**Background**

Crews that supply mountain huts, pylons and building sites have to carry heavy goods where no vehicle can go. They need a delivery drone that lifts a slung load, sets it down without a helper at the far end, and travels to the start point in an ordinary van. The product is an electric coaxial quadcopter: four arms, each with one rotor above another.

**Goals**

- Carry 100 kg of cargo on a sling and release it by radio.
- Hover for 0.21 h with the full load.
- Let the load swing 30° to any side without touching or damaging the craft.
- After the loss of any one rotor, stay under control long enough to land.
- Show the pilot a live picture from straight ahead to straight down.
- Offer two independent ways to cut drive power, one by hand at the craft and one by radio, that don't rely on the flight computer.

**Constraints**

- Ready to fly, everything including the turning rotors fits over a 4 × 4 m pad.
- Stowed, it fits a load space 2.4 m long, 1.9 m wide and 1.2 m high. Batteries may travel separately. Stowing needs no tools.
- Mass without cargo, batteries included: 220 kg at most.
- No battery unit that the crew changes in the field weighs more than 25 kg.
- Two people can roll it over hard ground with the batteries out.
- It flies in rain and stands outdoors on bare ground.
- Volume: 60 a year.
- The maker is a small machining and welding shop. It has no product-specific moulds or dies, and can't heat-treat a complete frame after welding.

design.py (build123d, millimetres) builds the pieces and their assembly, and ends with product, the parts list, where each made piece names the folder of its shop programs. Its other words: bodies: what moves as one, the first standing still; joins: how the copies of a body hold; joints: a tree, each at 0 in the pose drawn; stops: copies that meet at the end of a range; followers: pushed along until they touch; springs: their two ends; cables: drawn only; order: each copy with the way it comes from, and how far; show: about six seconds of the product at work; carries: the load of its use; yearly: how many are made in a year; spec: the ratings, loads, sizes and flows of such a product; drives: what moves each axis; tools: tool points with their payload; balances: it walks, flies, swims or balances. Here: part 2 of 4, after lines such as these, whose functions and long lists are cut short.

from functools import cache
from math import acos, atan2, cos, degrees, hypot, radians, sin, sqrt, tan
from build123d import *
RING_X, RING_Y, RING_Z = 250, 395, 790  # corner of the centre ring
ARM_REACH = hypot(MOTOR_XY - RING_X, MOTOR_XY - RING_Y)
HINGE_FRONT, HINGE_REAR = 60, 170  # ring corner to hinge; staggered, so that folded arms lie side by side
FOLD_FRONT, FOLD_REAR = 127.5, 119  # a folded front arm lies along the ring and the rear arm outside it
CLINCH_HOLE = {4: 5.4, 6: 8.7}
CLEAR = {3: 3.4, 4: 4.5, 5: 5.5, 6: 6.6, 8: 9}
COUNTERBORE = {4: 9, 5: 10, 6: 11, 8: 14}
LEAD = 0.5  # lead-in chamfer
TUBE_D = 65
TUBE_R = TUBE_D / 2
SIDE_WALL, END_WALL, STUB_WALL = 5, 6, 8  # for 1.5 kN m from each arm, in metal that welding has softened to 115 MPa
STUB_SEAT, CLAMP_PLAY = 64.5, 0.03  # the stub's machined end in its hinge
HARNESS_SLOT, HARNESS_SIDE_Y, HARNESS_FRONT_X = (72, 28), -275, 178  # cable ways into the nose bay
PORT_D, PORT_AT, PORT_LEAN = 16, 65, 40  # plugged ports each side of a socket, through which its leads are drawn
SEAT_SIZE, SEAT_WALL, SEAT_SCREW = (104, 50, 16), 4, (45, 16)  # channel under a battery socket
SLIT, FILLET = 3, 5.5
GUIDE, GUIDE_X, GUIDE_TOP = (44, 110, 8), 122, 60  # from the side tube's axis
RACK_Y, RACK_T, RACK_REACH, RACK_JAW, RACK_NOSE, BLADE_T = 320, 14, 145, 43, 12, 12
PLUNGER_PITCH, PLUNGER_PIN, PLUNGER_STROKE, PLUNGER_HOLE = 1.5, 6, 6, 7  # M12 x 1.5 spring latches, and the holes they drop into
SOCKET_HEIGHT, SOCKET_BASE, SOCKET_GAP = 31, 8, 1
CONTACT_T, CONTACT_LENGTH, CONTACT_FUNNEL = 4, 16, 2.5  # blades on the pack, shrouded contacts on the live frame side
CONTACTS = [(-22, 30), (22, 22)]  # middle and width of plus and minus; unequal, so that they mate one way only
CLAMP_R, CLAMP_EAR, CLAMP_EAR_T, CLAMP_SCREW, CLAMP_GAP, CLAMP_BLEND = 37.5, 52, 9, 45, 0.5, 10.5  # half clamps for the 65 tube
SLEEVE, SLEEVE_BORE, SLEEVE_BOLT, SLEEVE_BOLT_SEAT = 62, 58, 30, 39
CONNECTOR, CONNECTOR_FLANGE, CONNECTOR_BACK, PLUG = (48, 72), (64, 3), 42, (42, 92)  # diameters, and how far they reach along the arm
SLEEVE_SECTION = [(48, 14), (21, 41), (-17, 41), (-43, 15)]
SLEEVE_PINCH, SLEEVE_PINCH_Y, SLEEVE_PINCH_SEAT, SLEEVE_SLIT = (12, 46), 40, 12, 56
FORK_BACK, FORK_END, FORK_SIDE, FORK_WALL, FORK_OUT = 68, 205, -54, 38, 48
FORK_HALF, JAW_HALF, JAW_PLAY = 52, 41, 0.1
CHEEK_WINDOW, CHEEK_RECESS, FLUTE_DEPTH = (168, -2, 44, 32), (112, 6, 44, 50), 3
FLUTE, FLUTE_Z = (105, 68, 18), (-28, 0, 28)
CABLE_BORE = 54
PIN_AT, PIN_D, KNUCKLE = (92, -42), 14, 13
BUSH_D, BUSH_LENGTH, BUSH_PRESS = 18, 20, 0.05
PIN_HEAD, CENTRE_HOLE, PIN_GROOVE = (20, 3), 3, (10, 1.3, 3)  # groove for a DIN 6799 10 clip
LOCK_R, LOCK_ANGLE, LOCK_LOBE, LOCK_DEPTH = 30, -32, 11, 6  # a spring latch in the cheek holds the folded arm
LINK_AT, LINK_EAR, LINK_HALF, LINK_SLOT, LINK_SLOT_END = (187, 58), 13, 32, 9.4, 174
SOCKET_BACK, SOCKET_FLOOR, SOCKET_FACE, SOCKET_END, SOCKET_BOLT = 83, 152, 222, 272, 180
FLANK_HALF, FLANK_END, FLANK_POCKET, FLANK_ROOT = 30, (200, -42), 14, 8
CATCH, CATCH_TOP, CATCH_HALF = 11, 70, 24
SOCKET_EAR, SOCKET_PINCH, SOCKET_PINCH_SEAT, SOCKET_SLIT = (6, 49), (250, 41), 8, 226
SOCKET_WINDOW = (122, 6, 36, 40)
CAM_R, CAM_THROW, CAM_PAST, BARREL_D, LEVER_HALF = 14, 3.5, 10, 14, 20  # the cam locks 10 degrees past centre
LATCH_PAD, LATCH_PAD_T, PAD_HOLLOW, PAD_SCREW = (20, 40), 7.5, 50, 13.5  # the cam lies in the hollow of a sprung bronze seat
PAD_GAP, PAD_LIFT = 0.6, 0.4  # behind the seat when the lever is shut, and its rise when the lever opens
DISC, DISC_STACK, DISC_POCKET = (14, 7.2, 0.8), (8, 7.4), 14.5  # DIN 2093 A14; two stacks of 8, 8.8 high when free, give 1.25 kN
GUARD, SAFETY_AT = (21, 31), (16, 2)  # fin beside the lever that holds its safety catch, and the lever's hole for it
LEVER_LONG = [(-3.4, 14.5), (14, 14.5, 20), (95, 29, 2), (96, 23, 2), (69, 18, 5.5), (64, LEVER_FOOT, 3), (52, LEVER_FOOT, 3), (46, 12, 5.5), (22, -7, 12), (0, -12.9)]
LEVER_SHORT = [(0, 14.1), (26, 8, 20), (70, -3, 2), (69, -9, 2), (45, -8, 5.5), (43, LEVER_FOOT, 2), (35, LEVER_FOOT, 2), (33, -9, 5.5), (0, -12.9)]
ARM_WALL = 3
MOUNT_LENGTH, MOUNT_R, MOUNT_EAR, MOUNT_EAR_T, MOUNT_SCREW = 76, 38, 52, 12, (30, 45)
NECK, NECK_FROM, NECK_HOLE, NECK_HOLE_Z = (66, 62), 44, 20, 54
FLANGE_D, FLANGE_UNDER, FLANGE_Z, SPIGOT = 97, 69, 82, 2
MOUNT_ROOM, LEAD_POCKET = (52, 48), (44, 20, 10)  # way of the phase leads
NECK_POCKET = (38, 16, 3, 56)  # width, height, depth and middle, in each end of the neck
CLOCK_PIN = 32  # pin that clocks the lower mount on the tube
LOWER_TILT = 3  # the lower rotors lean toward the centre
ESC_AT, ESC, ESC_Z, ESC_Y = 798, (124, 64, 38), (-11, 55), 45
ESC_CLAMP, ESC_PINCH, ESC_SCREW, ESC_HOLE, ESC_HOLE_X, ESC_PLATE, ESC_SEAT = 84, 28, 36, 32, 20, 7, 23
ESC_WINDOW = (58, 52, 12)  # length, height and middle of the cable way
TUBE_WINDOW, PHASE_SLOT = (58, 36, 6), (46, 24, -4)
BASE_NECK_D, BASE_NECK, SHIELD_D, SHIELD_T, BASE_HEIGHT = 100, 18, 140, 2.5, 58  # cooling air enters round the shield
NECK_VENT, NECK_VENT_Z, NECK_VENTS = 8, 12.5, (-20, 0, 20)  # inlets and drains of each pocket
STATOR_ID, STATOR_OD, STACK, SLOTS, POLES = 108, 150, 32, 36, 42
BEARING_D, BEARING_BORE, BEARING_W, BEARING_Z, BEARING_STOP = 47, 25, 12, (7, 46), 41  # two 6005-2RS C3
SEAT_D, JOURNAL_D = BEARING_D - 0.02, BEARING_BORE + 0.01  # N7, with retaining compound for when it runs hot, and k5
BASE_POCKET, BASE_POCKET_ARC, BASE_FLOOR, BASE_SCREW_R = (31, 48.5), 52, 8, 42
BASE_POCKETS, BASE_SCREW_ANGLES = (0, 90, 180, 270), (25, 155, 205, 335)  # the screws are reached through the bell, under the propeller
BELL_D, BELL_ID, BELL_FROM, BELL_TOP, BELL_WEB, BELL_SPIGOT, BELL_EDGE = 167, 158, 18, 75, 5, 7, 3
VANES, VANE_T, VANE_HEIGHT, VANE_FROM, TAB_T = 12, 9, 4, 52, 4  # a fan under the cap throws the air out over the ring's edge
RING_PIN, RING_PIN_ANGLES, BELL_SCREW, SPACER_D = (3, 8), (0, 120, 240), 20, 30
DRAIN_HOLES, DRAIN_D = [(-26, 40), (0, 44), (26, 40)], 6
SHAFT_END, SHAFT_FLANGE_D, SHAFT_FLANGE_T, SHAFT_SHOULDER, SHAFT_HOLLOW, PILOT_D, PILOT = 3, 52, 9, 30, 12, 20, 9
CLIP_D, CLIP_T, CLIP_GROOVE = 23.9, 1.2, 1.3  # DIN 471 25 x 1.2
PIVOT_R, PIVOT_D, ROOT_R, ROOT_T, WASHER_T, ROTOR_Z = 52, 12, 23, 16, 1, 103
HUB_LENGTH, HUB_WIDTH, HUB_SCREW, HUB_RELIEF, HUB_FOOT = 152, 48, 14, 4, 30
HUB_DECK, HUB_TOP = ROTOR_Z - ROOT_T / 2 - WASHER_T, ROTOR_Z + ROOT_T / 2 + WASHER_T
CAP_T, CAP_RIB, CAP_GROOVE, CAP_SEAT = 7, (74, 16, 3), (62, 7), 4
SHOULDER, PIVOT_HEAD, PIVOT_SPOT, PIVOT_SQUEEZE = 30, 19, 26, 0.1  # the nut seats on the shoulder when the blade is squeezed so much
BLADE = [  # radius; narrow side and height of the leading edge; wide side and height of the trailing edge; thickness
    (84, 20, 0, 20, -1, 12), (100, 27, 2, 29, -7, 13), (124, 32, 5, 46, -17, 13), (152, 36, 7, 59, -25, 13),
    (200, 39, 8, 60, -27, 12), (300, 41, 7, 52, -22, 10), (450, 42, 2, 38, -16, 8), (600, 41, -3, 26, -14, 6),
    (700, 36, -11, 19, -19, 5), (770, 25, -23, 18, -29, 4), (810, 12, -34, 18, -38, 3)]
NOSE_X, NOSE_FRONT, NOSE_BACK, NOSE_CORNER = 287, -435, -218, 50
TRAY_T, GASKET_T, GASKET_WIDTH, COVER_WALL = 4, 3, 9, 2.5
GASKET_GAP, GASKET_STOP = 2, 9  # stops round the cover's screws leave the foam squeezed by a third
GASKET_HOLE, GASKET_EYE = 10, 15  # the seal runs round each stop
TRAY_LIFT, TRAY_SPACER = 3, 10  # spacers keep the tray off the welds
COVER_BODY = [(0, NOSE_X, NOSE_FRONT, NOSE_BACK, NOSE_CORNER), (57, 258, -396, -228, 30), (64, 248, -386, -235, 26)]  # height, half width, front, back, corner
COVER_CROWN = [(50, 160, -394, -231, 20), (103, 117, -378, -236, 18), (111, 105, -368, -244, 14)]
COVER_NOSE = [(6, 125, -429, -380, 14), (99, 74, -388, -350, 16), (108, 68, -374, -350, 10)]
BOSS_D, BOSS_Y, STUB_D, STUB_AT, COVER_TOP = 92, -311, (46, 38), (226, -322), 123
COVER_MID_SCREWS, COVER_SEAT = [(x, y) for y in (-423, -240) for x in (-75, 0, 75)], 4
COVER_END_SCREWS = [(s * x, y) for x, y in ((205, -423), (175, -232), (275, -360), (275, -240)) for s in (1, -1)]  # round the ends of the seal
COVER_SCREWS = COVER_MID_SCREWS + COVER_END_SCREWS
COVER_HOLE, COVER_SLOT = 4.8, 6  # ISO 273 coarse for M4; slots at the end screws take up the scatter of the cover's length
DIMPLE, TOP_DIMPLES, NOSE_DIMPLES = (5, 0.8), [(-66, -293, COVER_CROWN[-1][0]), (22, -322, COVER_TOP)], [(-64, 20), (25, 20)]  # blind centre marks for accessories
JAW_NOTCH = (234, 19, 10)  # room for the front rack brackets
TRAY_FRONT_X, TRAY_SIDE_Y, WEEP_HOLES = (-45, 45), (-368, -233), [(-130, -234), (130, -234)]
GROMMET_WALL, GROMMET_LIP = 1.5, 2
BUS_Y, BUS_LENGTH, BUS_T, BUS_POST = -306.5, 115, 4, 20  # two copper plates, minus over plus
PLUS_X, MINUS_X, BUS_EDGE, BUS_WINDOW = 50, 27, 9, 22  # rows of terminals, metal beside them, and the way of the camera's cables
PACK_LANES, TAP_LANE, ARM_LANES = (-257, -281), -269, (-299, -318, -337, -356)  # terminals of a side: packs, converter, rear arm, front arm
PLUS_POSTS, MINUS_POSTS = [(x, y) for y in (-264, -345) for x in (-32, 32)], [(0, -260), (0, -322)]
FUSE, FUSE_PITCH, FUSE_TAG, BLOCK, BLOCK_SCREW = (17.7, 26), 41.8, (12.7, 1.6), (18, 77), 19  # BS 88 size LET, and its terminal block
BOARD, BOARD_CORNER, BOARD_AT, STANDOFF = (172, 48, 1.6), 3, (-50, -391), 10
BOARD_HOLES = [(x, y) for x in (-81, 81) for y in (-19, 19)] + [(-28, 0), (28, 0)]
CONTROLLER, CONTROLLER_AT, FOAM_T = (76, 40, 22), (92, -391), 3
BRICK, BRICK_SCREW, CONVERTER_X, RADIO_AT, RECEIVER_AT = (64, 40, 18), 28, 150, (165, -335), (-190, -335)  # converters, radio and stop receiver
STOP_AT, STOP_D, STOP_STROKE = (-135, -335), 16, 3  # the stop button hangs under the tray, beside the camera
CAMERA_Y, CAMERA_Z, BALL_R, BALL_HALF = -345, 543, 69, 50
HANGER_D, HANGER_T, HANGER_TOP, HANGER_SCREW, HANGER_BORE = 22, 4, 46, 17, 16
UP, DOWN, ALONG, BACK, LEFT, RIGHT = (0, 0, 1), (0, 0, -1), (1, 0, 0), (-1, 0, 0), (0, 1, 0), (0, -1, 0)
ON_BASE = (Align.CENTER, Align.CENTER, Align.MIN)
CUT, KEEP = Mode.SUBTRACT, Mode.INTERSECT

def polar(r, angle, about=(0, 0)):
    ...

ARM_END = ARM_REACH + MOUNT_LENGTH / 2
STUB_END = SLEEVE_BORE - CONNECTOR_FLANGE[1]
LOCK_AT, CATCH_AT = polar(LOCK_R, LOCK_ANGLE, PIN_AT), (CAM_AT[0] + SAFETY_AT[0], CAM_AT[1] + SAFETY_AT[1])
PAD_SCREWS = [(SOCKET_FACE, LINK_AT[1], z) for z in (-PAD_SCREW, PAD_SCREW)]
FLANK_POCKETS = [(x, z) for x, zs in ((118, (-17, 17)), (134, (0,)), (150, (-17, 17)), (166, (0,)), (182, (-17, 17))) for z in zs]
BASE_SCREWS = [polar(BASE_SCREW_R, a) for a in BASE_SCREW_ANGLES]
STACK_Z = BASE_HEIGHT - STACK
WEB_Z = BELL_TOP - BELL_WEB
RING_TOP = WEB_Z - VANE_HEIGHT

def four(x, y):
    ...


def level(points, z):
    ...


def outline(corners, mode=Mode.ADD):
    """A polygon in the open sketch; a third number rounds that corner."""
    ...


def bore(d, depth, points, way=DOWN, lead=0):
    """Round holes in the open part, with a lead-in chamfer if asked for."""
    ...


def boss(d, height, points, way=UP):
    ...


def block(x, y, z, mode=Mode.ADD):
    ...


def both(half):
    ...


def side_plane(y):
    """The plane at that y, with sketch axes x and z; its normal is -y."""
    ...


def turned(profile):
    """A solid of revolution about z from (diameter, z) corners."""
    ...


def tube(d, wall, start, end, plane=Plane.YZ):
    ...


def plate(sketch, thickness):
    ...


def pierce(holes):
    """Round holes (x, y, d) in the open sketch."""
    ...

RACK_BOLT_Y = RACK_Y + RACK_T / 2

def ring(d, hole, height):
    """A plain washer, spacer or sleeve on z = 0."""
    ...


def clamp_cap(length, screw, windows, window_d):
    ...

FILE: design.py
def make_battery_socket():
    """Funnels lead the blades into contacts that float."""
    length, width, _ = SEAT_SIZE
    with BuildPart() as piece:
        with BuildSketch():
            RectangleRounded(length, width, 6)
        extrude(amount=SOCKET_BASE)
        with BuildSketch():
            RectangleRounded(82, 40, 5)
        extrude(amount=SOCKET_HEIGHT)
        for x, blade_width in CONTACTS:
            for depth, grow in ((0, CONTACT_FUNNEL - 1), (5, 0), (CONTACT_LENGTH, 0)):
                with BuildSketch(Plane.XY.offset(SOCKET_HEIGHT - depth)):
                    with Locations((x, 0)):
                        Rectangle(blade_width + 2 + 2 * grow, CONTACT_T + 0.06 + 2 * CONTACT_FUNNEL * (depth == 0))
            loft(ruled=True, mode=CUT)
        bore(CLEAR[4], SOCKET_BASE, level(four(*SEAT_SCREW), 0), UP)
    return piece.part


PLUNGER_THREAD, CATCH_THREAD = RACK_T + GUIDE[2], 10


def plunger_body(thread_length):
    """z = 0 is the face of its hexagon."""
    with BuildPart() as piece:
        boss(12, thread_length, [(0, 0, 0)], DOWN)
        with BuildSketch():
            RegularPolygon(7, 6, major_radius=False)
        extrude(amount=5)
        bore(PLUNGER_PIN + 0.1, 5 + thread_length, [(0, 0, 5)])
    return piece.part


def plunger_pin(thread_length):
    """What comes from +x pushes it back by its bevel. Pulled and given a quarter turn, it stays back."""
    tip, r = -thread_length - PLUNGER_STROKE, PLUNGER_PIN / 2
    with BuildPart() as piece:
        turned([(0, tip), (PLUNGER_PIN, tip), (PLUNGER_PIN, 5), (12, 5), (12, 9), (21, 12), (21, 16), (17, 18), (0, 18)])
        with BuildSketch(Plane.XZ):
            outline([(0.5 - r, tip), (r, tip), (r, tip + PLUNGER_PIN - 0.5)])
        extrude(amount=r, both=True, mode=CUT)
    return piece.part


# ---------------------------------------------------------------- arm hinge
def make_hinge_fork():
    """Clamped on the stub. Its cheeks carry the arm's bending, its wall is the stop."""
    x, y = LINK_AT
    with BuildPart() as piece:
        with BuildSketch(Plane.YZ):
            outline(SLEEVE_SECTION + [(v, -w) for v, w in reversed(SLEEVE_SECTION)])
        extrude(amount=SLEEVE)
        with BuildSketch():
            u, v = LOCK_AT[0], LOCK_AT[1] - LOCK_LOBE
            lobe = [(u - 20, FORK_SIDE, CLAMP_BLEND), (u - 7, v, 9), (u + 7, v, 9), (u + 20, FORK_SIDE, CLAMP_BLEND)]
            outline([(SLEEVE, FORK_SIDE), *lobe, (150, FORK_SIDE, 40), (FORK_END, -40, 10), (FORK_END, FORK_OUT), (SLEEVE, FORK_OUT)])
        extrude(amount=FORK_HALF, both=True)
        with BuildSketch():  # ear of the swing bolt
            outline([(135, FORK_WALL), (FORK_END, FORK_WALL), (FORK_END, FORK_OUT), (FORK_END - 3, y + LINK_EAR, 12), (x - 8, y + LINK_EAR, 12), (145, FORK_OUT, 12), (135, FORK_OUT)])
        extrude(amount=LINK_HALF, both=True)
        with BuildSketch(side_plane(FORK_WALL)):  # room between the cheeks
            outline([(FORK_BACK, -JAW_HALF, CLAMP_BLEND), (FORK_END + 1, -JAW_HALF), (FORK_END + 1, JAW_HALF), (FORK_BACK, JAW_HALF, CLAMP_BLEND)])
        extrude(amount=FORK_WALL - v, mode=CUT)
        with BuildSketch():
            with Locations(CHEEK_WINDOW[:2]):
                RectangleRounded(*CHEEK_WINDOW[2:], 8)
        extrude(amount=FORK_HALF, both=True, mode=CUT)
        for s in (1, -1):
            with BuildSketch(Plane.XY.offset(s * FORK_HALF)):
                with Locations(CHEEK_RECESS[:2]):
                    RectangleRounded(*CHEEK_RECESS[2:], 8)
            extrude(amount=-s * FLUTE_DEPTH, mode=CUT)
        with BuildSketch(side_plane(FORK_OUT)):  # flutes between the ribs of the wall
            with Locations(*[(FLUTE[0], z) for z in FLUTE_Z]):
                SlotOverall(*FLUTE[1:])
        extrude(amount=FLUTE_DEPTH, mode=CUT)
        with BuildSketch(side_plane(FORK_OUT)):
            with Locations((LINK_SLOT_END + 20, 0)):
                SlotOverall(40, LINK_SLOT)
        extrude(amount=-2 * LINK_EAR, mode=CUT)
        with BuildSketch(Plane.XZ):
            SlotOverall(2 * SLEEVE_SLIT, SLIT)
        extrude(amount=-FORK_OUT, mode=CUT)
        bore(STUB_SEAT, SLEEVE_BORE, [(0, 0, 0)], ALONG, lead=1)
        bore(CABLE_BORE, FORK_BACK + CLAMP_BLEND, [(0, 0, 0)], ALONG)
        bore(PIN_D, 2 * FORK_HALF, [(*PIN_AT, FORK_HALF)], lead=LEAD)
        bore(8, 2 * LINK_HALF, [(x, y, LINK_HALF)], lead=LEAD)
        bore(12, FORK_HALF, [(*LOCK_AT, FORK_HALF)])
        bore(8.2, FORK_HALF, [(SLEEVE_BOLT, 0, 0)], UP)
        bore(COUNTERBORE[8], FORK_HALF, [(SLEEVE_BOLT, 0, SLEEVE_BOLT_SEAT)], UP)
        bore(8, FORK_HALF, [(SLEEVE_BOLT, 0, 0)])
        pinch = [(u, SLEEVE_PINCH_Y) for u in SLEEVE_PINCH]
        bore(COUNTERBORE[6], FORK_HALF, level(pinch, SLEEVE_PINCH_SEAT), UP)
        bore(CLEAR[6], FORK_HALF, level(pinch, 0), UP)
        bore(6, FORK_HALF, level(pinch, 0))
    return piece.part


SOCKET_HALF = JAW_HALF - JAW_PLAY
SOCKET_SINK = 14  # for ISO 10642 M6
FLANK_FLOOR = -TUBE_R - 3


def lock_hole(fold):
    """The point of the socket that lies under the fork's spring latch when the arm is folded."""
    return polar(LOCK_R, LOCK_ANGLE + fold, PIN_AT)


def hinge_socket(fold):
    """Holds the carbon tube and swings between the fork's cheeks, until a ramp on its flank lands on the fork's side."""
    px, py = PIN_AT
    root, crest = [tuple(Vector(x - px, FORK_SIDE - py).rotate(Axis.Z, fold) + Vector(PIN_AT))[:2] for x in (FORK_BACK + FLANK_ROOT, SLEEVE)]
    ear_y, ear_z = SOCKET_EAR
    with BuildPart() as piece:
        with BuildSketch():
            outline([polar(KNUCKLE, -60, PIN_AT), (px + 34, -FORK_WALL, 12), (SOCKET_FACE, -FORK_WALL), (SOCKET_FACE, FORK_WALL),
                     (SOCKET_BACK, FORK_WALL, px - SOCKET_BACK), (SOCKET_BACK, py + 24), polar(KNUCKLE, 170, PIN_AT)])
            with Locations(PIN_AT):
                Circle(KNUCKLE)
        extrude(amount=SOCKET_HALF, both=True)
        with BuildSketch(Plane.YZ):  # lead-in between the cheeks
            with Locations(*[(FORK_WALL, z) for z in both(SOCKET_HALF)]):
                RegularPolygon(2 * LEAD, 4)
        extrude(amount=SOCKET_FACE, mode=CUT)
        with BuildSketch():  # flank
            outline([(px, py), polar(KNUCKLE, -75, PIN_AT), (*root, CLAMP_BLEND), crest, FLANK_END, (SOCKET_FACE, -FORK_WALL), (px, -FORK_WALL)])
        extrude(amount=FLANK_HALF, both=True)
        block((SOCKET_FACE - CATCH, SOCKET_FACE), (0, CATCH_TOP), (-CATCH_HALF, GUARD[1]))
        block((SOCKET_FACE - CATCH, SOCKET_FACE), (LINK_AT[1] - 4, CATCH_TOP), both(LINK_SLOT / 2), CUT)
        with BuildSketch(Plane.YZ.offset(SOCKET_FACE)) as collar:
            Circle(FORK_WALL)
            half = [polar(FORK_WALL, 45), (ear_y, ear_z), (-ear_y, ear_z), polar(FORK_WALL, 135)]
            outline(half + [(-y, -z) for y, z in half])
            outline([(0, GUARD[0]), (CATCH_TOP, GUARD[0]), (CATCH_TOP, GUARD[1]), (0, GUARD[1])])
            fillet([v for v in collar.vertices() if 0 < v.X < FORK_WALL and min(abs(v.Y - z) for z in GUARD) < 0.01], FILLET)
        extrude(amount=SOCKET_END - SOCKET_FACE)
        bore(12, CATCH_THREAD, [(*CATCH_AT, GUARD[1])])
        bore(PLUNGER_HOLE, LOCK_DEPTH, [(*lock_hole(fold), SOCKET_HALF)])
        bore(DISC_POCKET, DISC_STACK[1] - PAD_GAP, PAD_SCREWS, BACK)
        bore(DISC[1], CATCH, PAD_SCREWS, BACK)
        bore(TUBE_D, SOCKET_END - SOCKET_FLOOR, [(SOCKET_END, 0, 0)], BACK, lead=1)
        bore(CABLE_BORE, SOCKET_FLOOR, [(SOCKET_FLOOR, 0, 0)], BACK)
        with BuildSketch():
            with Locations(SOCKET_WINDOW[:2]):
                RectangleRounded(*SOCKET_WINDOW[2:], 11)
            with Locations((SOCKET_END, 0)):
                SlotOverall(2 * (SOCKET_END - SOCKET_SLIT), SLIT)
        extrude(amount=ear_z, both=True, mode=CUT)
        bore(FLANK_POCKET, 30, [(x, FLANK_FLOOR, z) for x, z in FLANK_POCKETS], RIGHT)
        bore(BUSH_D, 2 * SOCKET_HALF, [(px, py, SOCKET_HALF)], lead=LEAD)
        bore(CLEAR[6], SOCKET_HALF, [(SOCKET_BOLT, 0, SOCKET_HALF)], lead=(SOCKET_SINK - CLEAR[6]) / 2)
        bore(6, SOCKET_HALF, [(SOCKET_BOLT, 0, 0)])
        pinch = [(SOCKET_PINCH[0], z) for z in both(SOCKET_PINCH[1])]
        bore(COUNTERBORE[5], FORK_WALL, [(x, -SOCKET_PINCH_SEAT, z) for x, z in pinch], RIGHT)
        bore(CLEAR[5], FORK_WALL, [(x, 0, z) for x, z in pinch], RIGHT)
        bore(5, FORK_WALL, [(x, 0, z) for x, z in pinch], LEFT)
    return piece.part


def make_front_socket():
    return hinge_socket(FOLD_FRONT)


def make_rear_socket():
    return hinge_socket(FOLD_REAR)


PIN_SHANK = PIN_D - 0.03
PIN_GRIP = 2 * FORK_HALF + 0.2
PIN_LENGTH = PIN_GRIP + PIN_GROOVE[1] + PIN_GROOVE[2]
PIN_PROFILE = [(PIN_HEAD[0], PIN_HEAD[1]), (PIN_HEAD[0], 0), (PIN_SHANK, 0), (PIN_SHANK, 1 - PIN_LENGTH), (PIN_SHANK - 2, -PIN_LENGTH)]


def make_hinge_pin():
    with BuildPart() as piece:
        turned([(0, PIN_HEAD[1]), *PIN_PROFILE, (CENTRE_HOLE, -PIN_LENGTH), (0, CENTRE_HOLE / 2 / tan(radians(30)) - PIN_LENGTH)])
        with BuildSketch(Plane.XY.offset(-PIN_GRIP)):
            Circle(PIN_D)
            Circle(PIN_GROOVE[0] / 2, mode=CUT)
        extrude(amount=-PIN_GROOVE[1], mode=CUT)
    return piece.part


BUSH_OUTSIDE = [(BUSH_D + BUSH_PRESS, 0), (BUSH_D + BUSH_PRESS, BUSH_LENGTH - 1), (BUSH_D - 0.6, BUSH_LENGTH)]
BUSH_BORE = PIN_D + BUSH_PRESS  # it closes by most of this when it is pressed in
BUSH_INSIDE = [(BUSH_BORE + 0.6, BUSH_LENGTH), (BUSH_BORE, BUSH_LENGTH - 0.3), (BUSH_BORE, 0)]


def make_hinge_bush():
    with BuildPart() as piece:
        turned(BUSH_OUTSIDE + BUSH_INSIDE)
    return piece.part


LEVER_SLOT_FLOOR = -4.5


def latch_lever(handle):
    """An eccentric on the swing bolt's barrel nut. Shut, its foot stands on the arm tube; open, the end of its slot meets the bolt."""
    with BuildPart() as piece:
        with BuildSketch():
            with Locations(polar(CAM_THROW, 180 - CAM_PAST)):
                Circle(CAM_R)
            outline(handle)
        extrude(amount=LEVER_HALF, both=True)
        bore(BARREL_D, 2 * LEVER_HALF, [(0, 0, LEVER_HALF)], lead=LEAD)
        bore(PLUNGER_HOLE, 2 * LEVER_HALF, [(*SAFETY_AT, LEVER_HALF)])
        with BuildSketch(side_plane(LEVER_SLOT_FLOOR)):
            with Locations((4 - 20, 0)):
                SlotOverall(40, LINK_SLOT)
        extrude(amount=-2 * CAM_R, mode=CUT)
    return piece.part


def make_latch_pad():
    """The cam's seat. Origin on the swing bolt, +x toward the catch's tip; the rim of its hollow keeps the shut cam in."""
    length, width = LATCH_PAD
    with BuildPart() as piece:
        with BuildSketch(Plane.XZ):
            Rectangle(length, 2 * LATCH_PAD_T, align=(Align.CENTER, Align.MIN))
            with Locations((0, LATCH_PAD_T + PAD_HOLLOW)):
                Circle(PAD_HOLLOW, mode=CUT)
        extrude(amount=width / 2, both=True)
        with BuildSketch():
            with Locations((length / 2, 0)):
                SlotOverall(length + LINK_SLOT, LINK_SLOT)
        extrude(amount=2 * LATCH_PAD_T, mode=CUT)
        bore(5, 2 * LATCH_PAD_T, [(0, y, 0) for y in both(PAD_SCREW)], UP)
    return piece.part


def make_pad_screw():
    """DIN 923 M5 x 12; z = 0 is the end of its shoulder."""
    with BuildPart() as piece:
        neck = CATCH + PAD_GAP + PAD_LIFT
        turned([(0, neck + 2.7), (10, neck + 2.7), (11, neck + 2.2), (11, neck), (7, neck), (7, 0), (5, 0), *shank(5, 7)])
        block(both(0.6), both(6), (neck + 1.4, neck + 3), CUT)
    return piece.part


def make_disc_stack():
    return ring(*DISC[:2], DISC_STACK[1])


LATCH_PIN_GRIP = 2 * LINK_HALF + 0.2


def make_latch_pin():
    """A clevis pin with a groove for a DIN 6799 7 clip."""
    with BuildPart() as piece:
        groove, end = -LATCH_PIN_GRIP, -LATCH_PIN_GRIP - 4
        turned([(0, 3), (11, 3), (12, 2.5), (12, 0), (7.96, 0), (7.96, groove), (7, groove), (7, groove - 0.95), (7.96, groove - 0.95), *shank(7.96, -end)])
    return piece.part


def make_arm_socket():
    """The frame's half of the arm connector, along x like the hinge. Its flange lies between the stub's end and the fork."""
    with BuildPart() as piece:
        boss(CONNECTOR[0], CONNECTOR[1] - CONNECTOR_BACK, [(CONNECTOR_BACK, 0, 0)], ALONG)
        boss(*CONNECTOR_FLANGE, [(STUB_END, 0, 0)], ALONG)
        bore(PLUG[0], CONNECTOR[1] - SLEEVE_BORE, [(CONNECTOR[1], 0, 0)], BACK, lead=LEAD)
        block((SLEEVE_BORE, CONNECTOR[1]), both(2), (0, PLUG[0] / 2 + 1.5), CUT)
    return piece.part


def make_arm_plug():
    with BuildPart() as piece:
        boss(PLUG[0], PLUG[1] - SLEEVE_BORE, [(SLEEVE_BORE, 0, 0)], ALONG)
        block((SLEEVE_BORE, CONNECTOR[1]), both(2), (0, PLUG[0] / 2 + 1.5))  # key
        boss(CONNECTOR[0], 8, [(CONNECTOR[1], 0, 0)], ALONG)  # bayonet ring
    return piece.part


def make_front_lever():
    return latch_lever(LEVER_LONG)


def make_rear_lever():
    return latch_lever(LEVER_SHORT)


BARREL_PROFILE = [(BARREL_D - 1.05, -LEVER_HALF), (BARREL_D - 0.05, LEAD - LEVER_HALF), (BARREL_D - 0.05, LEVER_HALF - LEAD), (BARREL_D - 1.05, LEVER_HALF)]


def make_barrel_nut():
    """With the latch pin drawn, the swing bolt is screwed into it by half turns until the shut cam has lifted the pad's screws off the catch."""
    with BuildPart() as piece:
        turned([(0, -LEVER_HALF), *BARREL_PROFILE, (0, LEVER_HALF)])
        bore(8, BARREL_D, [(-BARREL_D / 2, 0, 0)], ALONG)
    return piece.part


def make_swing_bolt():
    """DIN 444 B M8 x 65."""
    with BuildPart() as piece:
        Cylinder(9, 9)
        boss(8, 65, [(0, 0, 0)], ALONG)
        bore(8.1, 9, [(0, 0, 4.5)])
    return piece.part


# ---------------------------------------------------------------- arm
def arm_tube(hinge):
    """Along x from the ring corner; +y is the side of the speed controllers."""
    with BuildPart() as piece:
        tube(TUBE_D, ARM_WALL, hinge + SOCKET_FLOOR, ARM_END)
        bore(CLEAR[6], TUBE_D, [(hinge + SOCKET_BOLT, 0, TUBE_R)])
        bore(4.1, TUBE_D, [(ARM_REACH + CLOCK_PIN, 0, TUBE_R)])
        with BuildSketch():
            with Locations((ARM_REACH + PHASE_SLOT[2], 0)):
                SlotOverall(*PHASE_SLOT[:2])
        extrude(amount=TUBE_R, both=True, mode=CUT)
        with BuildSketch(Plane.XZ):
            with Locations((ESC_AT, 0)):
                RectangleRounded(TUBE_WINDOW[0], TUBE_WINDOW[1] + 2 * TUBE_WINDOW[2], 12)
        extrude(amount=-TUBE_R, mode=CUT)
    return piece.part


def make_front_arm_tube():
    return arm_tube(HINGE_FRONT)


def make_rear_arm_tube():
    return arm_tube(HINGE_REAR)


def flange_plane(tilt):
    return Plane((0, 0, FLANGE_Z), x_dir=(cos(radians(tilt)), 0, -sin(radians(tilt))), z_dir=(sin(radians(tilt)), 0, cos(radians(tilt))))


def motor_mount(tilt, screw_d):
    """Half of the block on the tube's end; +z toward its motor, +x outward."""
    face, length, neck = flange_plane(tilt), MOUNT_LENGTH / 2, NECK[1] / 2
    with BuildPart() as piece:
        with BuildSketch(Plane.YZ):
            half = [(MOUNT_EAR, CLAMP_GAP), (MOUNT_EAR, MOUNT_EAR_T), (MOUNT_R - 2, MOUNT_EAR_T, FILLET), (neck, FLANGE_UNDER, FILLET),
                    (MOUNT_EAR, FLANGE_UNDER), (MOUNT_EAR, FLANGE_Z + 6)]
            outline(half + [(-y, *rest) for y, *rest in reversed(half)])
        extrude(amount=MOUNT_EAR, both=True)
        for s in (1, -1):
            block((s * length, s * MOUNT_EAR), both(MOUNT_EAR), (0, FLANGE_UNDER), CUT)
            block((s * NECK[0] / 2, s * MOUNT_EAR), both(MOUNT_EAR), (NECK_FROM, FLANGE_UNDER), CUT)
        with BuildSketch(face):  # round flange
            Circle(2 * FLANGE_D)
            Circle(FLANGE_D / 2, mode=CUT)
        extrude(amount=25, both=True, mode=CUT)
        with BuildSketch(face):  # its face, and the spigot that centres the motor and covers its bearing
            Circle(FLANGE_D)
            Circle(BEARING_D / 2 - 0.05, mode=CUT)
        extrude(amount=20, mode=CUT)
        with BuildSketch(face.offset(SPIGOT)):
            Circle(FLANGE_D)
        extrude(amount=20, mode=CUT)
        bore(TUBE_D, 2 * MOUNT_EAR, [(-MOUNT_EAR, 0, 0)], ALONG)
        with BuildSketch():
            RectangleRounded(*MOUNT_ROOM, CLAMP_BLEND)
        extrude(amount=FLANGE_Z - 5, mode=CUT)
        with BuildSketch(face.offset(SPIGOT)):
            with Locations((-LEAD_POCKET[0] + 15, 0)):
                RectangleRounded(30, LEAD_POCKET[1], FILLET)
        extrude(amount=-SPIGOT - LEAD_POCKET[2], mode=CUT)
        for s in (1, -1):
            with BuildSketch(Plane.YZ.offset(s * NECK[0] / 2)):
                with Locations((0, NECK_POCKET[3])):
                    SlotOverall(*NECK_POCKET[:2])
            extrude(amount=-s * NECK_POCKET[2], mode=CUT)
        bore(6, 18, [face.from_local_coords(p) for p in level(BASE_SCREWS, 0)], -face.z_dir)
        bore(screw_d, MOUNT_EAR_T, level(four(*MOUNT_SCREW), 0), UP)
        bore(NECK_HOLE, 2 * MOUNT_EAR, [(0, MOUNT_EAR, NECK_HOLE_Z)], RIGHT)
        if tilt:
            bore(4, TUBE_R + 8, [(CLOCK_PIN, 0, 0)], UP)
    return piece.part


def make_upper_mount():
    return motor_mount(0, CLEAR[6])


def make_lower_mount():
    return motor_mount(LOWER_TILT, 6)


ESC_SCREWS = [(y, z) for y in ESC_Z for z in both(ESC_SCREW)]
ESC_TOP = ESC_Z[1] + ESC[1] / 2


def make_controller_saddle():
    """Along z like a half clamp; +y is up. Two speed controllers bolt to its back."""
    with BuildPart() as piece:
        with BuildSketch():
            outline([(CLAMP_GAP, -CLAMP_EAR), (CLAMP_EAR_T + 3, -CLAMP_EAR), (CLAMP_EAR_T + 3, -40, CLAMP_BLEND), (ESC_Y, -20), (ESC_Y, ESC_TOP - 14),
                     (ESC_Y - ESC_PLATE, ESC_TOP - 14), (ESC_Y - ESC_PLATE, 42, CLAMP_BLEND), (CLAMP_EAR_T + 8, 42, CLAMP_BLEND), (CLAMP_EAR_T, CLAMP_EAR), (CLAMP_GAP, CLAMP_EAR)])
            Circle(TUBE_R, mode=CUT)
        extrude(amount=ESC_CLAMP / 2, both=True)
        with BuildSketch(Plane.YZ):
            with Locations((ESC_WINDOW[2], 0)):
                RectangleRounded(ESC_WINDOW[1], ESC_WINDOW[0], 12)
        extrude(amount=ESC_Y, mode=CUT)
        bore(5, 22, [(0, y, z) for y, z in four(CLAMP_SCREW, ESC_PINCH)], ALONG)
        bore(5, 18, [(ESC_Y, y, z) for y, z in ESC_SCREWS], BACK)
    return piece.part


def make_controller_cap():
    return clamp_cap(ESC_CLAMP, ESC_PINCH, both(ESC_HOLE_X), ESC_HOLE)

def make_speed_controller():
    """Finned case; z = 0 is its back, where its potted flying leads leave."""
    length, height, depth = ESC
    with BuildPart() as piece:
        with BuildSketch():
            RectangleRounded(length, height, 5)
        extrude(amount=depth)
        with BuildSketch(Plane.XY.offset(depth)):
            with GridLocations(0, 8, 1, 7):
                Rectangle(length - 24, 4.5)
        extrude(amount=-9, mode=CUT)
        for s in (1, -1):  # windows of the status lamps
            with BuildSketch(side_plane(s * height / 2)):
                with Locations(*[(x, depth / 2) for x in both(length / 2 - 16)]):
                    RectangleRounded(12, 20, 2)
            extrude(amount=1.5, both=True, mode=CUT)
        bore(CLEAR[5], depth, [(x, 0, 0) for x in both(ESC_SCREW)], UP)
        bore(COUNTERBORE[5], depth, [(x, 0, ESC_SEAT) for x in both(ESC_SCREW)], UP)
    return piece.part


def make_arm_light():
    """A lens on a disc that closes the tube's end."""
    with BuildPart() as piece:
        d = TUBE_D - 2 * ARM_WALL - 0.2
        turned([(0, -16), (d, -16), (d, -11), (d - 14, -11), (d - 24, -7), (0, -6)])
    return piece.part


# ---------------------------------------------------------------- motor
SHIELD_TOP = BASE_NECK + SHIELD_T
BASE_LOWER = [(BASE_NECK_D - 2, 0), (BASE_NECK_D, 1), (BASE_NECK_D, BASE_NECK), (SHIELD_D, BASE_NECK), (SHIELD_D, SHIELD_TOP)]
BASE_UPPER = [(SHIELD_D, SHIELD_TOP), (STATOR_ID + 6, SHIELD_TOP), (STATOR_ID + 6, STACK_Z), (STATOR_ID - 0.06, STACK_Z),
              (STATOR_ID - 0.06, BASE_HEIGHT - 1), (STATOR_ID - 2, BASE_HEIGHT)]
SEAT_UPPER = [(BEARING_D + 1, BASE_HEIGHT), (SEAT_D, BASE_HEIGHT - LEAD), (SEAT_D, BEARING_Z[1]), (BEARING_STOP, BEARING_Z[1])]
SEAT_LOWER = [(BEARING_STOP, BEARING_Z[0] + BEARING_W), (SEAT_D, BEARING_Z[0] + BEARING_W), (SEAT_D, LEAD), (BEARING_D + 1, 0)]
LEAD_WAY = (-39, 15, 24)  # middle, width and length of the slot for the phase leads
VENT_ANGLES = [pocket + vent for pocket in BASE_POCKETS for vent in NECK_VENTS]


def radial(d, z, angles):
    """Points on a rim, each with its way toward the axis."""
    return [((*polar(d / 2, a), z), (*polar(-1, a), 0)) for a in angles]


def make_motor_base():
    inner, outer = BASE_POCKET
    with BuildPart() as piece:
        turned(BASE_LOWER + BASE_UPPER[1:] + SEAT_UPPER + SEAT_LOWER)
        with BuildSketch(Plane.XY.offset(BASE_FLOOR)):  # four air ways leave four spokes
            with PolarLocations(0, len(BASE_POCKETS)):
                SlotArc(Edge.make_circle((inner + outer) / 2, start_angle=-BASE_POCKET_ARC / 2, end_angle=BASE_POCKET_ARC / 2), outer - inner)
        extrude(amount=BASE_HEIGHT, mode=CUT)
        for point, inward in radial(BASE_NECK_D, NECK_VENT_Z, VENT_ANGLES):
            bore(NECK_VENT, 6, [point], inward)
        with BuildSketch():
            with Locations((LEAD_WAY[0], 0)):
                SlotOverall(LEAD_WAY[2], LEAD_WAY[1], rotation=90)
        extrude(amount=BASE_FLOOR, mode=CUT)
        bore(CLEAR[6], BASE_FLOOR, level(BASE_SCREWS, 0), UP)
    return piece.part


TOOTH, YOKE_R, SHOE_R, COIL = 5, 60, 73, (12, 10, 4.5)  # coil: length, width, end turns


def make_stator_core():
    with BuildPart() as piece:
        with BuildSketch(Plane.XY.offset(STACK_Z)):
            Circle(YOKE_R)
            with PolarLocations(0, SLOTS):
                outline([(YOKE_R - 1, -TOOTH / 2), (SHOE_R, -TOOTH / 2), (SHOE_R, -5), (STATOR_OD / 2 - 0.2, -5),
                         (STATOR_OD / 2 - 0.2, 5), (SHOE_R, 5), (SHOE_R, TOOTH / 2), (YOKE_R - 1, TOOTH / 2)])
            Circle(STATOR_ID / 2, mode=CUT)
        extrude(amount=STACK)
    return piece.part


def make_stator_winding():
    length, width, ends = COIL
    with BuildPart() as piece:
        with PolarLocations((YOKE_R + SHOE_R) / 2, SLOTS):
            with Locations((0, 0, STACK_Z + STACK / 2)):
                Box(length, width, STACK + 2 * ends)
                Box(length, TOOTH, STACK, mode=CUT)
        tube(2 * YOKE_R + 6, 6, BASE_HEIGHT + ends - 1, BASE_HEIGHT + ends + 2, Plane.XY)  # the ring that joins the coils
    return piece.part


def make_magnet_ring():
    """42 magnets in a thin carrier."""
    outer = BELL_ID - 0.1
    with BuildPart() as piece:
        with BuildSketch(Plane.XY.offset(STACK_Z)):
            Circle(outer / 2)
            Circle(outer / 2 - 0.8, mode=CUT)
            with PolarLocations(outer / 2 - 1.9, POLES):
                Rectangle(2.8, 9.5)
        extrude(amount=STACK)
    return piece.part


LIP_Z = RING_TOP - BELL_SPIGOT
RING_OUTSIDE = [(BELL_D, BELL_FROM), (BELL_D, RING_TOP)]
RING_INSIDE = [(BELL_ID + 1, RING_TOP), (BELL_ID, RING_TOP - LEAD), (BELL_ID, STACK_Z), (BELL_ID - 2, STACK_Z), (BELL_ID - 2, BELL_FROM)]
RING_PINS = radial(BELL_D, RING_TOP - BELL_SPIGOT / 2, RING_PIN_ANGLES)


def make_rotor_ring():
    """The magnets go in from the cap's end, down to a shoulder."""
    with BuildPart() as piece:
        turned(RING_OUTSIDE + RING_INSIDE)
        for point, inward in RING_PINS:
            bore(RING_PIN[0], RING_PIN[1], [point], inward)
    return piece.part


TAB_D = BELL_ID - 2 * TAB_T
BELL_OUTSIDE = [(BELL_ID - 1, LIP_Z), (BELL_ID - 0.05, LIP_Z + 1), (BELL_ID - 0.05, RING_TOP), (BELL_D, RING_TOP), (BELL_D, BELL_TOP - BELL_EDGE), (BELL_D - 2 * BELL_EDGE, BELL_TOP)]
BELL_INSIDE = [(PILOT_D, BELL_TOP), (PILOT_D, WEB_Z + LEAD), (PILOT_D + 1, WEB_Z), (2 * VANE_FROM, WEB_Z), (2 * VANE_FROM, RING_TOP), (TAB_D, RING_TOP), (TAB_D, LIP_Z)]
BELL_SCREWS, BELL_SINK = [(x, 0) for x in both(BELL_SCREW)], 9.4  # for ISO 10642 M4


def make_bell_cap():
    """Its vanes end in tabs that are bonded and pinned in the ring."""
    with BuildPart() as piece:
        turned(BELL_OUTSIDE + BELL_INSIDE)
        with BuildSketch(Plane.XY.offset(WEB_Z)):
            Circle(BELL_D)
            with PolarLocations(BELL_D / 2, VANES):
                Rectangle(BELL_D - VANE_FROM, VANE_T, mode=CUT)
        extrude(amount=LIP_Z - WEB_Z, mode=CUT)
        for point, inward in RING_PINS:
            bore(RING_PIN[0], RING_PIN[1] + 2, [point], inward)
        bore(CLEAR[6], BELL_WEB, level(four(HUB_SCREW, HUB_SCREW), BELL_TOP))
        bore(CLEAR[4], BELL_WEB, level(BELL_SCREWS, BELL_TOP), lead=(BELL_SINK - CLEAR[4]) / 2)
        bore(COUNTERBORE[6], BELL_WEB, level(BASE_SCREWS, BELL_TOP))
        bore(DRAIN_D, BELL_WEB, level(DRAIN_HOLES, BELL_TOP))
    return piece.part


FLANGE_LOW, SHAFT_TOP = WEB_Z - SHAFT_FLANGE_T, WEB_Z + PILOT
SHAFT_LOWER = [(BEARING_BORE - 1, SHAFT_END), (JOURNAL_D, SHAFT_END + LEAD), (JOURNAL_D, BASE_HEIGHT), (SHAFT_SHOULDER, BASE_HEIGHT),
               (SHAFT_SHOULDER, FLANGE_LOW), (SHAFT_FLANGE_D, FLANGE_LOW), (SHAFT_FLANGE_D, WEB_Z)]
SHAFT_UPPER = [(SHAFT_FLANGE_D, WEB_Z), (PILOT_D - 0.04, WEB_Z), (PILOT_D - 0.04, SHAFT_TOP - LEAD), (PILOT_D - 1.04, SHAFT_TOP)]


def make_motor_shaft():
    with BuildPart() as piece:
        turned([(SHAFT_HOLLOW, SHAFT_END), *SHAFT_LOWER, *SHAFT_UPPER[1:], (SHAFT_HOLLOW, SHAFT_TOP)])
        with BuildSketch(Plane.XY.offset(BEARING_Z[0])):
            Circle(BEARING_BORE)
            Circle(CLIP_D / 2, mode=CUT)
        extrude(amount=-CLIP_GROOVE, mode=CUT)
        bore(6, SHAFT_FLANGE_T, level(four(HUB_SCREW, HUB_SCREW), WEB_Z))
        bore(4, SHAFT_FLANGE_T, level(BELL_SCREWS, WEB_Z))
    return piece.part


SPACER_BORE, SPACER_LENGTH = BEARING_BORE + 0.2, BEARING_Z[1] - BEARING_Z[0] - BEARING_W


def make_bearing_spacer():
    """Between the inner rings: the shaft is pressed through both against it, so that no force crosses the balls."""
    with BuildPart() as piece:
        turned([(SPACER_BORE, 0), (SPACER_D, 0), (SPACER_D, SPACER_LENGTH), (SPACER_BORE + 2 * LEAD, SPACER_LENGTH), (SPACER_BORE, SPACER_LENGTH - LEAD)])
    return piece.part


def make_circlip():
    with BuildPart() as piece:
        with BuildSketch():
            with Locations((-0.6, 0)):
                Circle(CLIP_D / 2 + 2.4)
            with Locations(*[(14, y) for y in both(3.6)]):
                Circle(2.6)
            Circle(CLIP_D / 2, mode=CUT)
            Rectangle(20, 2.4, align=(Align.MIN, Align.CENTER), mode=CUT)
            pierce([(14.4, y, 2) for y in both(3.8)])
        extrude(amount=-CLIP_T)
    return piece.part


def make_bearing_inner():
    with BuildPart() as piece:
        tube(32, (32 - BEARING_BORE) / 2, 0, BEARING_W, Plane.XY)
    return piece.part


def make_bearing_outer():
    with BuildPart() as piece:
        turned([(40, 0), (BEARING_D, 0), (BEARING_D, BEARING_W), (40, BEARING_W), (40, BEARING_W - 0.3), (32.2, BEARING_W - 0.3), (32.2, 0.3), (40, 0.3)])
    return piece.part


# ---------------------------------------------------------------- propeller
PIVOTS = [(x, 0) for x in both(PIVOT_R)]
PIVOT_SEAT = HUB_TOP + CAP_SEAT + 1
PIVOT_FOOT = PIVOT_SEAT - SHOULDER - PIVOT_SQUEEZE
HUB_BLOCK = PIVOT_R - ROOT_R - 0.1  # a folded blade stops against it


def make_propeller_hub():
    with BuildPart() as piece:
        with BuildSketch(Plane.XY.offset(BELL_TOP + HUB_RELIEF)):
            SlotOverall(HUB_LENGTH, HUB_WIDTH)
        extrude(amount=HUB_DECK - BELL_TOP - HUB_RELIEF)
        block(both(HUB_FOOT), both(HUB_WIDTH / 2), (BELL_TOP, HUB_DECK))
        block(both(HUB_BLOCK), both(HUB_WIDTH / 2), (HUB_DECK, HUB_TOP))
        bore(PILOT_D, HUB_TOP - BELL_TOP, [(0, 0, BELL_TOP)], UP, lead=LEAD)
        bore(CLEAR[6], HUB_TOP, level(four(HUB_SCREW, HUB_SCREW), HUB_TOP))
        bore(PIVOT_D, HUB_DECK, level(PIVOTS, HUB_DECK))
        bore(PIVOT_HEAD, HUB_DECK, level(PIVOTS, PIVOT_FOOT))
    return piece.part


def make_propeller_cap():
    top = CAP_T + CAP_RIB[2]
    with BuildPart() as piece:
        with BuildSketch():
            SlotOverall(HUB_LENGTH, HUB_WIDTH)
        extrude(amount=CAP_T)
        with BuildSketch():
            SlotOverall(*CAP_RIB[:2])
            SlotOverall(*CAP_GROOVE, mode=CUT)
        extrude(amount=top)
        bore(PIVOT_D, top, level(PIVOTS, top))
        bore(PIVOT_SPOT, top, level(PIVOTS, PIVOT_SEAT - HUB_TOP), UP)
        bore(CLEAR[6], top, level(four(HUB_SCREW, HUB_SCREW), top))
        bore(COUNTERBORE[6], top, level(four(HUB_SCREW, HUB_SCREW), CAP_SEAT), UP)
    return piece.part


def blade(hand):
    """Origin on the pivot. hand: 1 turns anticlockwise seen from above; both hands have one outline."""
    with BuildPart() as piece:
        for r, narrow, rise, wide, drop, thick in BLADE:
            ahead, behind = (narrow, wide)[::-hand]
            with BuildSketch(Plane.YZ.offset(r - PIVOT_R)):
                def skin(share, height):
                    return hand * (ahead - (ahead + behind) * share), rise + (drop - rise) * share + thick * height

                with BuildLine():
                    Spline(*[skin(*p) for p in ((0, 0), (0.04, 0.25), (0.15, 0.5), (0.35, 0.62), (0.7, 0.42), (1, 0.05))])
                    Line(skin(1, 0.05), skin(1, -0.05))
                    Spline(*[skin(*p) for p in ((1, -0.05), (0.7, -0.16), (0.35, -0.36), (0.15, -0.35), (0.04, -0.2), (0, 0))])
                make_face()
        loft()
        with BuildSketch():
            with Locations((11, 0)):
                SlotOverall(2 * ROOT_R + 22, 2 * ROOT_R)
        extrude(amount=ROOT_T / 2, both=True)
        bore(PIVOT_D + 0.05, ROOT_T, [(0, 0, ROOT_T / 2)])
    return piece.part


def make_upper_blade():
    return blade(-1)


def make_lower_blade():
    return blade(1)  # the opposite pitch on the same outline, so that the rotors of a pair turn against each other


def make_blade_washer():
    with BuildPart() as piece:
        tube(40, 13.9, 0, WASHER_T, Plane.XY)
    return piece.part


def make_blade_bolt():
    """ISO 7379 12 x 30, M10. Its shoulder passes through hub, blade and cap to a lock nut."""
    with BuildPart() as piece:
        turned([(0, 9), (17, 9), (18, 8.5), (18, 0), (PIVOT_D - 0.03, 0), (PIVOT_D - 0.03, -SHOULDER), (10, -SHOULDER), (10, -SHOULDER - 15), (8.4, -SHOULDER - 16), (0, -SHOULDER - 16)])
        hex_socket(6, 9, 5)
    return piece.part


# ---------------------------------------------------------------- nose bay
def nose_plan(half, front, back, corner, inset=0):
    """An outline of the nose cover in the open sketch."""
    x, y, c = half - inset, front + inset, corner - inset / 2
    outline([(x - c, y), (x, y + c), (x, back - inset), (-x, back - inset), (-x, y + c), (c - x, y)])


def jaw_notches(grow=0, mode=CUT):
    with Locations(*[(x, -RACK_BOLT_Y) for x in both(NOSE_X + 10)]):
        Rectangle(2 * (NOSE_X + 10 - JAW_NOTCH[0] + grow), JAW_NOTCH[1] + 2 * grow, mode=mode)


def rim_plan():
    """The land on which the cover meets its gasket, in the open sketch."""
    with BuildSketch() as opening:
        nose_plan(*COVER_BODY[0][1:], GASKET_WIDTH)
        jaw_notches(4)
        for x, y in COVER_SCREWS:
            with Locations((x, y)):
                Circle(GASKET_EYE / 2, mode=CUT)
            with Locations(Pos(x, y) * Rot(0, 0, 90 - 90 * x / abs(x) if abs(x) > RING_X else 90 if y > BOSS_Y else -90)):
                Rectangle(20, GASKET_EYE, align=(Align.MIN, Align.CENTER), mode=CUT)
    nose_plan(*COVER_BODY[0][1:])
    jaw_notches()
    add(opening.sketch, mode=CUT)


def cover_form(wall):
    """The cover's outer body, or with a wall the room inside it."""
    with BuildPart() as form:
        for rows in (COVER_BODY, COVER_CROWN, COVER_NOSE):
            for k, (z, half, front, back, corner) in enumerate(rows):
                with BuildSketch(Plane.XY.offset(z - wall * (0, 0.6, 1)[k])):
                    nose_plan(half, front, back, corner, wall * (1.25, 0.9, 0.5)[k])
            loft(ruled=True)
        with Locations((0, BOSS_Y, 100)):
            Cylinder(BOSS_D / 2 - wall, COVER_TOP - 100 - wall, align=ON_BASE)
        with Locations(*[(x, STUB_AT[1], 50) for x in both(STUB_AT[0])]):
            Cone(STUB_D[0] / 2 - wall, STUB_D[1] / 2 - wall, COVER_TOP - 50 - wall, align=ON_BASE)
        with BuildSketch():
            jaw_notches(wall, Mode.ADD)
        extrude(amount=JAW_NOTCH[2] + wall, mode=CUT)
    return form.part


def make_nose_cover():
    outer, inner = cover_form(0), cover_form(COVER_WALL)
    with BuildPart() as room:
        add(inner)
        with BuildSketch():
            rim_plan()
        extrude(amount=COVER_SEAT, both=True, mode=CUT)
        bore(COUNTERBORE[4] + 2 * COVER_WALL + 1, 2 * COVER_TOP, level(COVER_SCREWS, COVER_TOP))
    with BuildPart() as piece:
        add(outer)
        add(room.part, mode=CUT)
        boss(GASKET_STOP, GASKET_GAP, level(COVER_SCREWS, 0), DOWN)
        bore(COVER_HOLE, COVER_SEAT + GASKET_GAP, level(COVER_MID_SCREWS, COVER_SEAT))
        with BuildSketch(Plane.XY.offset(-GASKET_GAP)):
            with Locations(*COVER_END_SCREWS):
                SlotOverall(COVER_SLOT, COVER_HOLE)
        extrude(amount=COVER_SEAT + GASKET_GAP, mode=CUT)
        bore(COUNTERBORE[4], COVER_TOP, level(COVER_SCREWS, COVER_SEAT), UP)
        bore(*DIMPLE, TOP_DIMPLES)
        (z0, _, y0, *_), (z1, _, y1, *_) = COVER_NOSE[:2]
        bore(*DIMPLE, [(x, y0 + (y1 - y0) * (z - z0) / (z1 - z0), z) for x, z in NOSE_DIMPLES], (0, z1 - z0, y0 - y1))
    return piece.part


def make_cover_gasket():
    with BuildSketch() as flat:
        rim_plan()
        pierce([(x, y, GASKET_HOLE) for x, y in COVER_SCREWS])
    return plate(flat.sketch, GASKET_T)


TRAY_SCREWS = [(x, -RING_Y) for x in TRAY_FRONT_X] + [(x, y) for x in both(RING_X) for y in TRAY_SIDE_Y]
BOARD_POSTS = [(BOARD_AT[0] + x, BOARD_AT[1] + y) for x, y in BOARD_HOLES]
CONVERTER_AT = [(x, TAP_LANE) for x in (CONVERTER_X, -CONVERTER_X)]
BRICK_SCREWS = [(x + s, y) for x, y in (*CONVERTER_AT, RADIO_AT, RECEIVER_AT) for s in both(BRICK_SCREW)]
BLOCK_X, BLOCK_Y = PLUS_X + FUSE_PITCH, (ARM_LANES[0] + ARM_LANES[-1]) / 2
BLOCK_SCREWS = [(x, BLOCK_Y + y) for x, y in four(BLOCK_X, BLOCK_SCREW)]
HANGER_SCREWS = [(x, CAMERA_Y + y) for x, y in four(HANGER_SCREW, HANGER_SCREW - 4)]
HARNESS_WAYS = [Pos(x, HARNESS_SIDE_Y) * Rot(0, 0, 90) for x in both(RING_X)] + [Pos(x, -RING_Y) for x in both(HARNESS_FRONT_X)]
STANDOFF_D = 4.2
TRAY_TAPPED = [(x, y, 4) for x, y in COVER_SCREWS] + [(x, y, 3) for x, y in BRICK_SCREWS]
TRAY_REAMED = [(x, y, STANDOFF_D) for x, y in BOARD_POSTS]


def make_avionics_tray():
    with BuildSketch() as flat:
        nose_plan(*COVER_BODY[0][1:])
        jaw_notches()
        with Locations(*HARNESS_WAYS):
            SlotOverall(*HARNESS_SLOT, mode=CUT)
        pierce([(x, y, CLEAR[5]) for x, y in PLUS_POSTS] + [(x, y, CLEAR[4]) for x, y in TRAY_SCREWS + HANGER_SCREWS + BLOCK_SCREWS + WEEP_HOLES])
        pierce([(0, CAMERA_Y, HANGER_BORE), (*STOP_AT, STOP_D + 0.2), *TRAY_TAPPED, *TRAY_REAMED])
    return plate(flat.sketch, TRAY_T)


def grommet(length, width, depth):
    """Lines a round or oval hole; z = 0 is the face under its lip."""
    with BuildPart() as piece:
        for grow, amount, mode in ((GROMMET_LIP, GROMMET_WALL, Mode.ADD), (0, -depth, Mode.ADD), (-GROMMET_WALL, depth, CUT)):
            with BuildSketch():
                if length > width:
                    SlotOverall(length + 2 * grow, width + 2 * grow)
                else:
                    Circle(width / 2 + grow)
            extrude(amount=amount, both=mode == CUT, mode=mode)
    return piece.part


def make_harness_grommet():
    """It lines the tray and the tube under it."""
    return grommet(*HARNESS_SLOT, TRAY_T + TRAY_LIFT + END_WALL)  # drawn open; once wired it is packed with sealant, which also holds the leads


def make_port_plug():
    with BuildPart() as piece:
        turned([(0, 2.5), (PORT_D + 2, 2.5), (PORT_D + 6, 0), (PORT_D, 0), (PORT_D, -SIDE_WALL), (0, -SIDE_WALL)])
    return piece.part


def make_camera_grommet():
    return grommet(HANGER_BORE, HANGER_BORE, TRAY_T + HANGER_T)


def terminals(x):
    """Of a bus plate: the place and screw size of each."""
    return [(s * x, y, size) for s in (1, -1) for y, size in [*[(y, 6) for y in PACK_LANES + ARM_LANES], (TAP_LANE, 4)]]


def clinch_holes(x):
    return [(u, y, CLINCH_HOLE[size]) for u, y, size in terminals(x)]


def bus_plan(x, posts):
    with Locations((0, BUS_Y)):
        RectangleRounded(2 * (x + BUS_EDGE), BUS_LENGTH, 5)
    pierce(clinch_holes(x) + [(u, y, CLEAR[5]) for u, y in posts])


def make_busbar():
    """The plus plate; the minus plate stands on it."""
    with BuildSketch() as flat:
        bus_plan(PLUS_X, PLUS_POSTS + MINUS_POSTS)
        pierce([(0, CAMERA_Y, BUS_WINDOW)])
    return plate(flat.sketch, BUS_T)


def make_minus_busbar():
    with BuildSketch() as flat:
        bus_plan(MINUS_X, MINUS_POSTS)
        with Locations((0, CAMERA_Y - BUS_WINDOW)):
            SlotCenterToCenter(2 * BUS_WINDOW, BUS_WINDOW, rotation=90, mode=CUT)
    return plate(flat.sketch, BUS_T)


INSERT_DEPTH = 8.5


def make_bus_insulator():
    with BuildPart() as piece:
        with BuildSketch():
            RegularPolygon(8.5, 6, major_radius=False)
        extrude(amount=BUS_POST)
        bore(5, INSERT_DEPTH, [(0, 0, 0)], UP)
        bore(5, INSERT_DEPTH, [(0, 0, BUS_POST)])
    return piece.part


BLOCK_TOP, BLOCK_WAYS = BUS_POST + BUS_T, [y - BLOCK_Y for y in ARM_LANES]


def make_terminal_block():
    """Four M6 inserts between barriers, level with the plus plate."""
    with BuildPart() as piece:
        block(both(BLOCK[0] / 2), both(BLOCK[1] / 2), (0, BLOCK_TOP))
        with Locations((0, 0, BLOCK_TOP)):
            with GridLocations(0, BLOCK_WAYS[0] - BLOCK_WAYS[1], 1, len(BLOCK_WAYS) - 1):
                Box(14, 2, 8, align=ON_BASE)
        bore(6, 11, [(0, y, BLOCK_TOP) for y in BLOCK_WAYS])
        bore(4, INSERT_DEPTH, [(0, y, 0) for y in both(BLOCK_SCREW)], UP)
    return piece.part


def make_arm_fuse():
    """Origin on the underside of a tag, in its hole."""
    d, length = FUSE
    with BuildPart() as piece:
        with BuildSketch():
            with Locations((FUSE_PITCH / 2, 0)):
                SlotCenterToCenter(FUSE_PITCH, FUSE_TAG[0])
            pierce([(x, 0, 7.1) for x in (0, FUSE_PITCH)])
        extrude(amount=FUSE_TAG[1])
        boss(d, length, [((FUSE_PITCH - length) / 2, 0, d / 2 + 0.2)], ALONG)
    return piece.part


def cable_lug(screw, palm, thickness, barrel, length):
    """A crimped ring lug along x."""
    with BuildPart() as piece:
        with BuildSketch():
            Circle(palm / 2)
            Rectangle(1.5 * screw + 2, palm, align=(Align.MIN, Align.CENTER))
            Circle(screw / 2 + 0.2, mode=CUT)
        extrude(amount=thickness)
        boss(barrel, length - 1.5 * screw, [(1.5 * screw, 0, barrel / 2 + 0.2)], ALONG)
    return piece.part


def make_stop_button():
    """z = 0 is the panel's outer face; +z points out."""
    with BuildPart() as piece:
        turned([(0, -24), (STOP_D - 1, -24), (STOP_D - 1, -12), (STOP_D, -12), (STOP_D, 0), (22, 0), (22, 4), (10.2, 4), (10.2, -4 - STOP_STROKE), (0, -4 - STOP_STROKE)])
    return piece.part


def make_stop_cap():
    with BuildPart() as piece:
        turned([(0, -4), (10, -4), (10, 4 + STOP_STROKE), (29, 4 + STOP_STROKE), (29, 12), (22, 15), (0, 15)])
    return piece.part


def make_stop_nut():
    with BuildPart() as piece:
        with BuildSketch():
            RegularPolygon(9.5, 6, major_radius=False)
            Circle(STOP_D / 2, mode=CUT)
        extrude(amount=4)
    return piece.part


def make_hub_board():
    with BuildSketch() as flat:
        RectangleRounded(*BOARD[:2], BOARD_CORNER)
        pierce([(x, y, 3.2) for x, y in BOARD_HOLES])
    return plate(flat.sketch, BOARD[2])


def make_flight_controller():
    with BuildPart() as piece:
        with BuildSketch():
            RectangleRounded(*CONTROLLER[:2], 4)
        extrude(amount=CONTROLLER[2])
        with BuildSketch(Plane.XY.offset(CONTROLLER[2])):
            with GridLocations(6, 0, 9, 1):
                Rectangle(3, CONTROLLER[1])
        extrude(amount=-4, mode=CUT)
        for s in (1, -1):  # keyed sockets
            block((s * (CONTROLLER[0] / 2 - 4), s * CONTROLLER[0] / 2), both(13), (8, 15), CUT)
    return piece.part


def make_damping_pad():
    with BuildSketch() as flat:
        RectangleRounded(CONTROLLER[0] - 4, CONTROLLER[1] - 4, 3)
    return plate(flat.sketch, FOAM_T)


def make_module():
    """A potted case on a base flange: converter, radio or stop receiver."""
    length, width, height = BRICK
    with BuildPart() as piece:
        with BuildSketch():
            RectangleRounded(length, width, 3)
        extrude(amount=3)
        block(both(BRICK_SCREW - 5), both(width / 2), (3, height))
        with BuildSketch(Plane.XY.offset(height)):
            with GridLocations(6, 0, 7, 1):
                Rectangle(3, width)
        extrude(amount=-3, mode=CUT)
        bore(CLEAR[3], 3, [(x, 0, 3) for x in both(BRICK_SCREW)])
    return piece.part


def make_satellite_antenna():
    """A helix on its receiver, one in each stub of the cover: the pair gives the heading."""
    with BuildPart() as piece:
        turned([(0, 0), (27, 0), (29, -38), (10, -38), (10, -44), (0, -44)])
    return piece.part


def make_radio_antenna():
    with BuildPart() as piece:
        turned([(0, 0), (70, 0), (76, -3), (76, -16), (0, -16)])
    return piece.part


# ---------------------------------------------------------------- camera
HANGER_TAPPED = [(x, y - CAMERA_Y, 4) for x, y in HANGER_SCREWS]
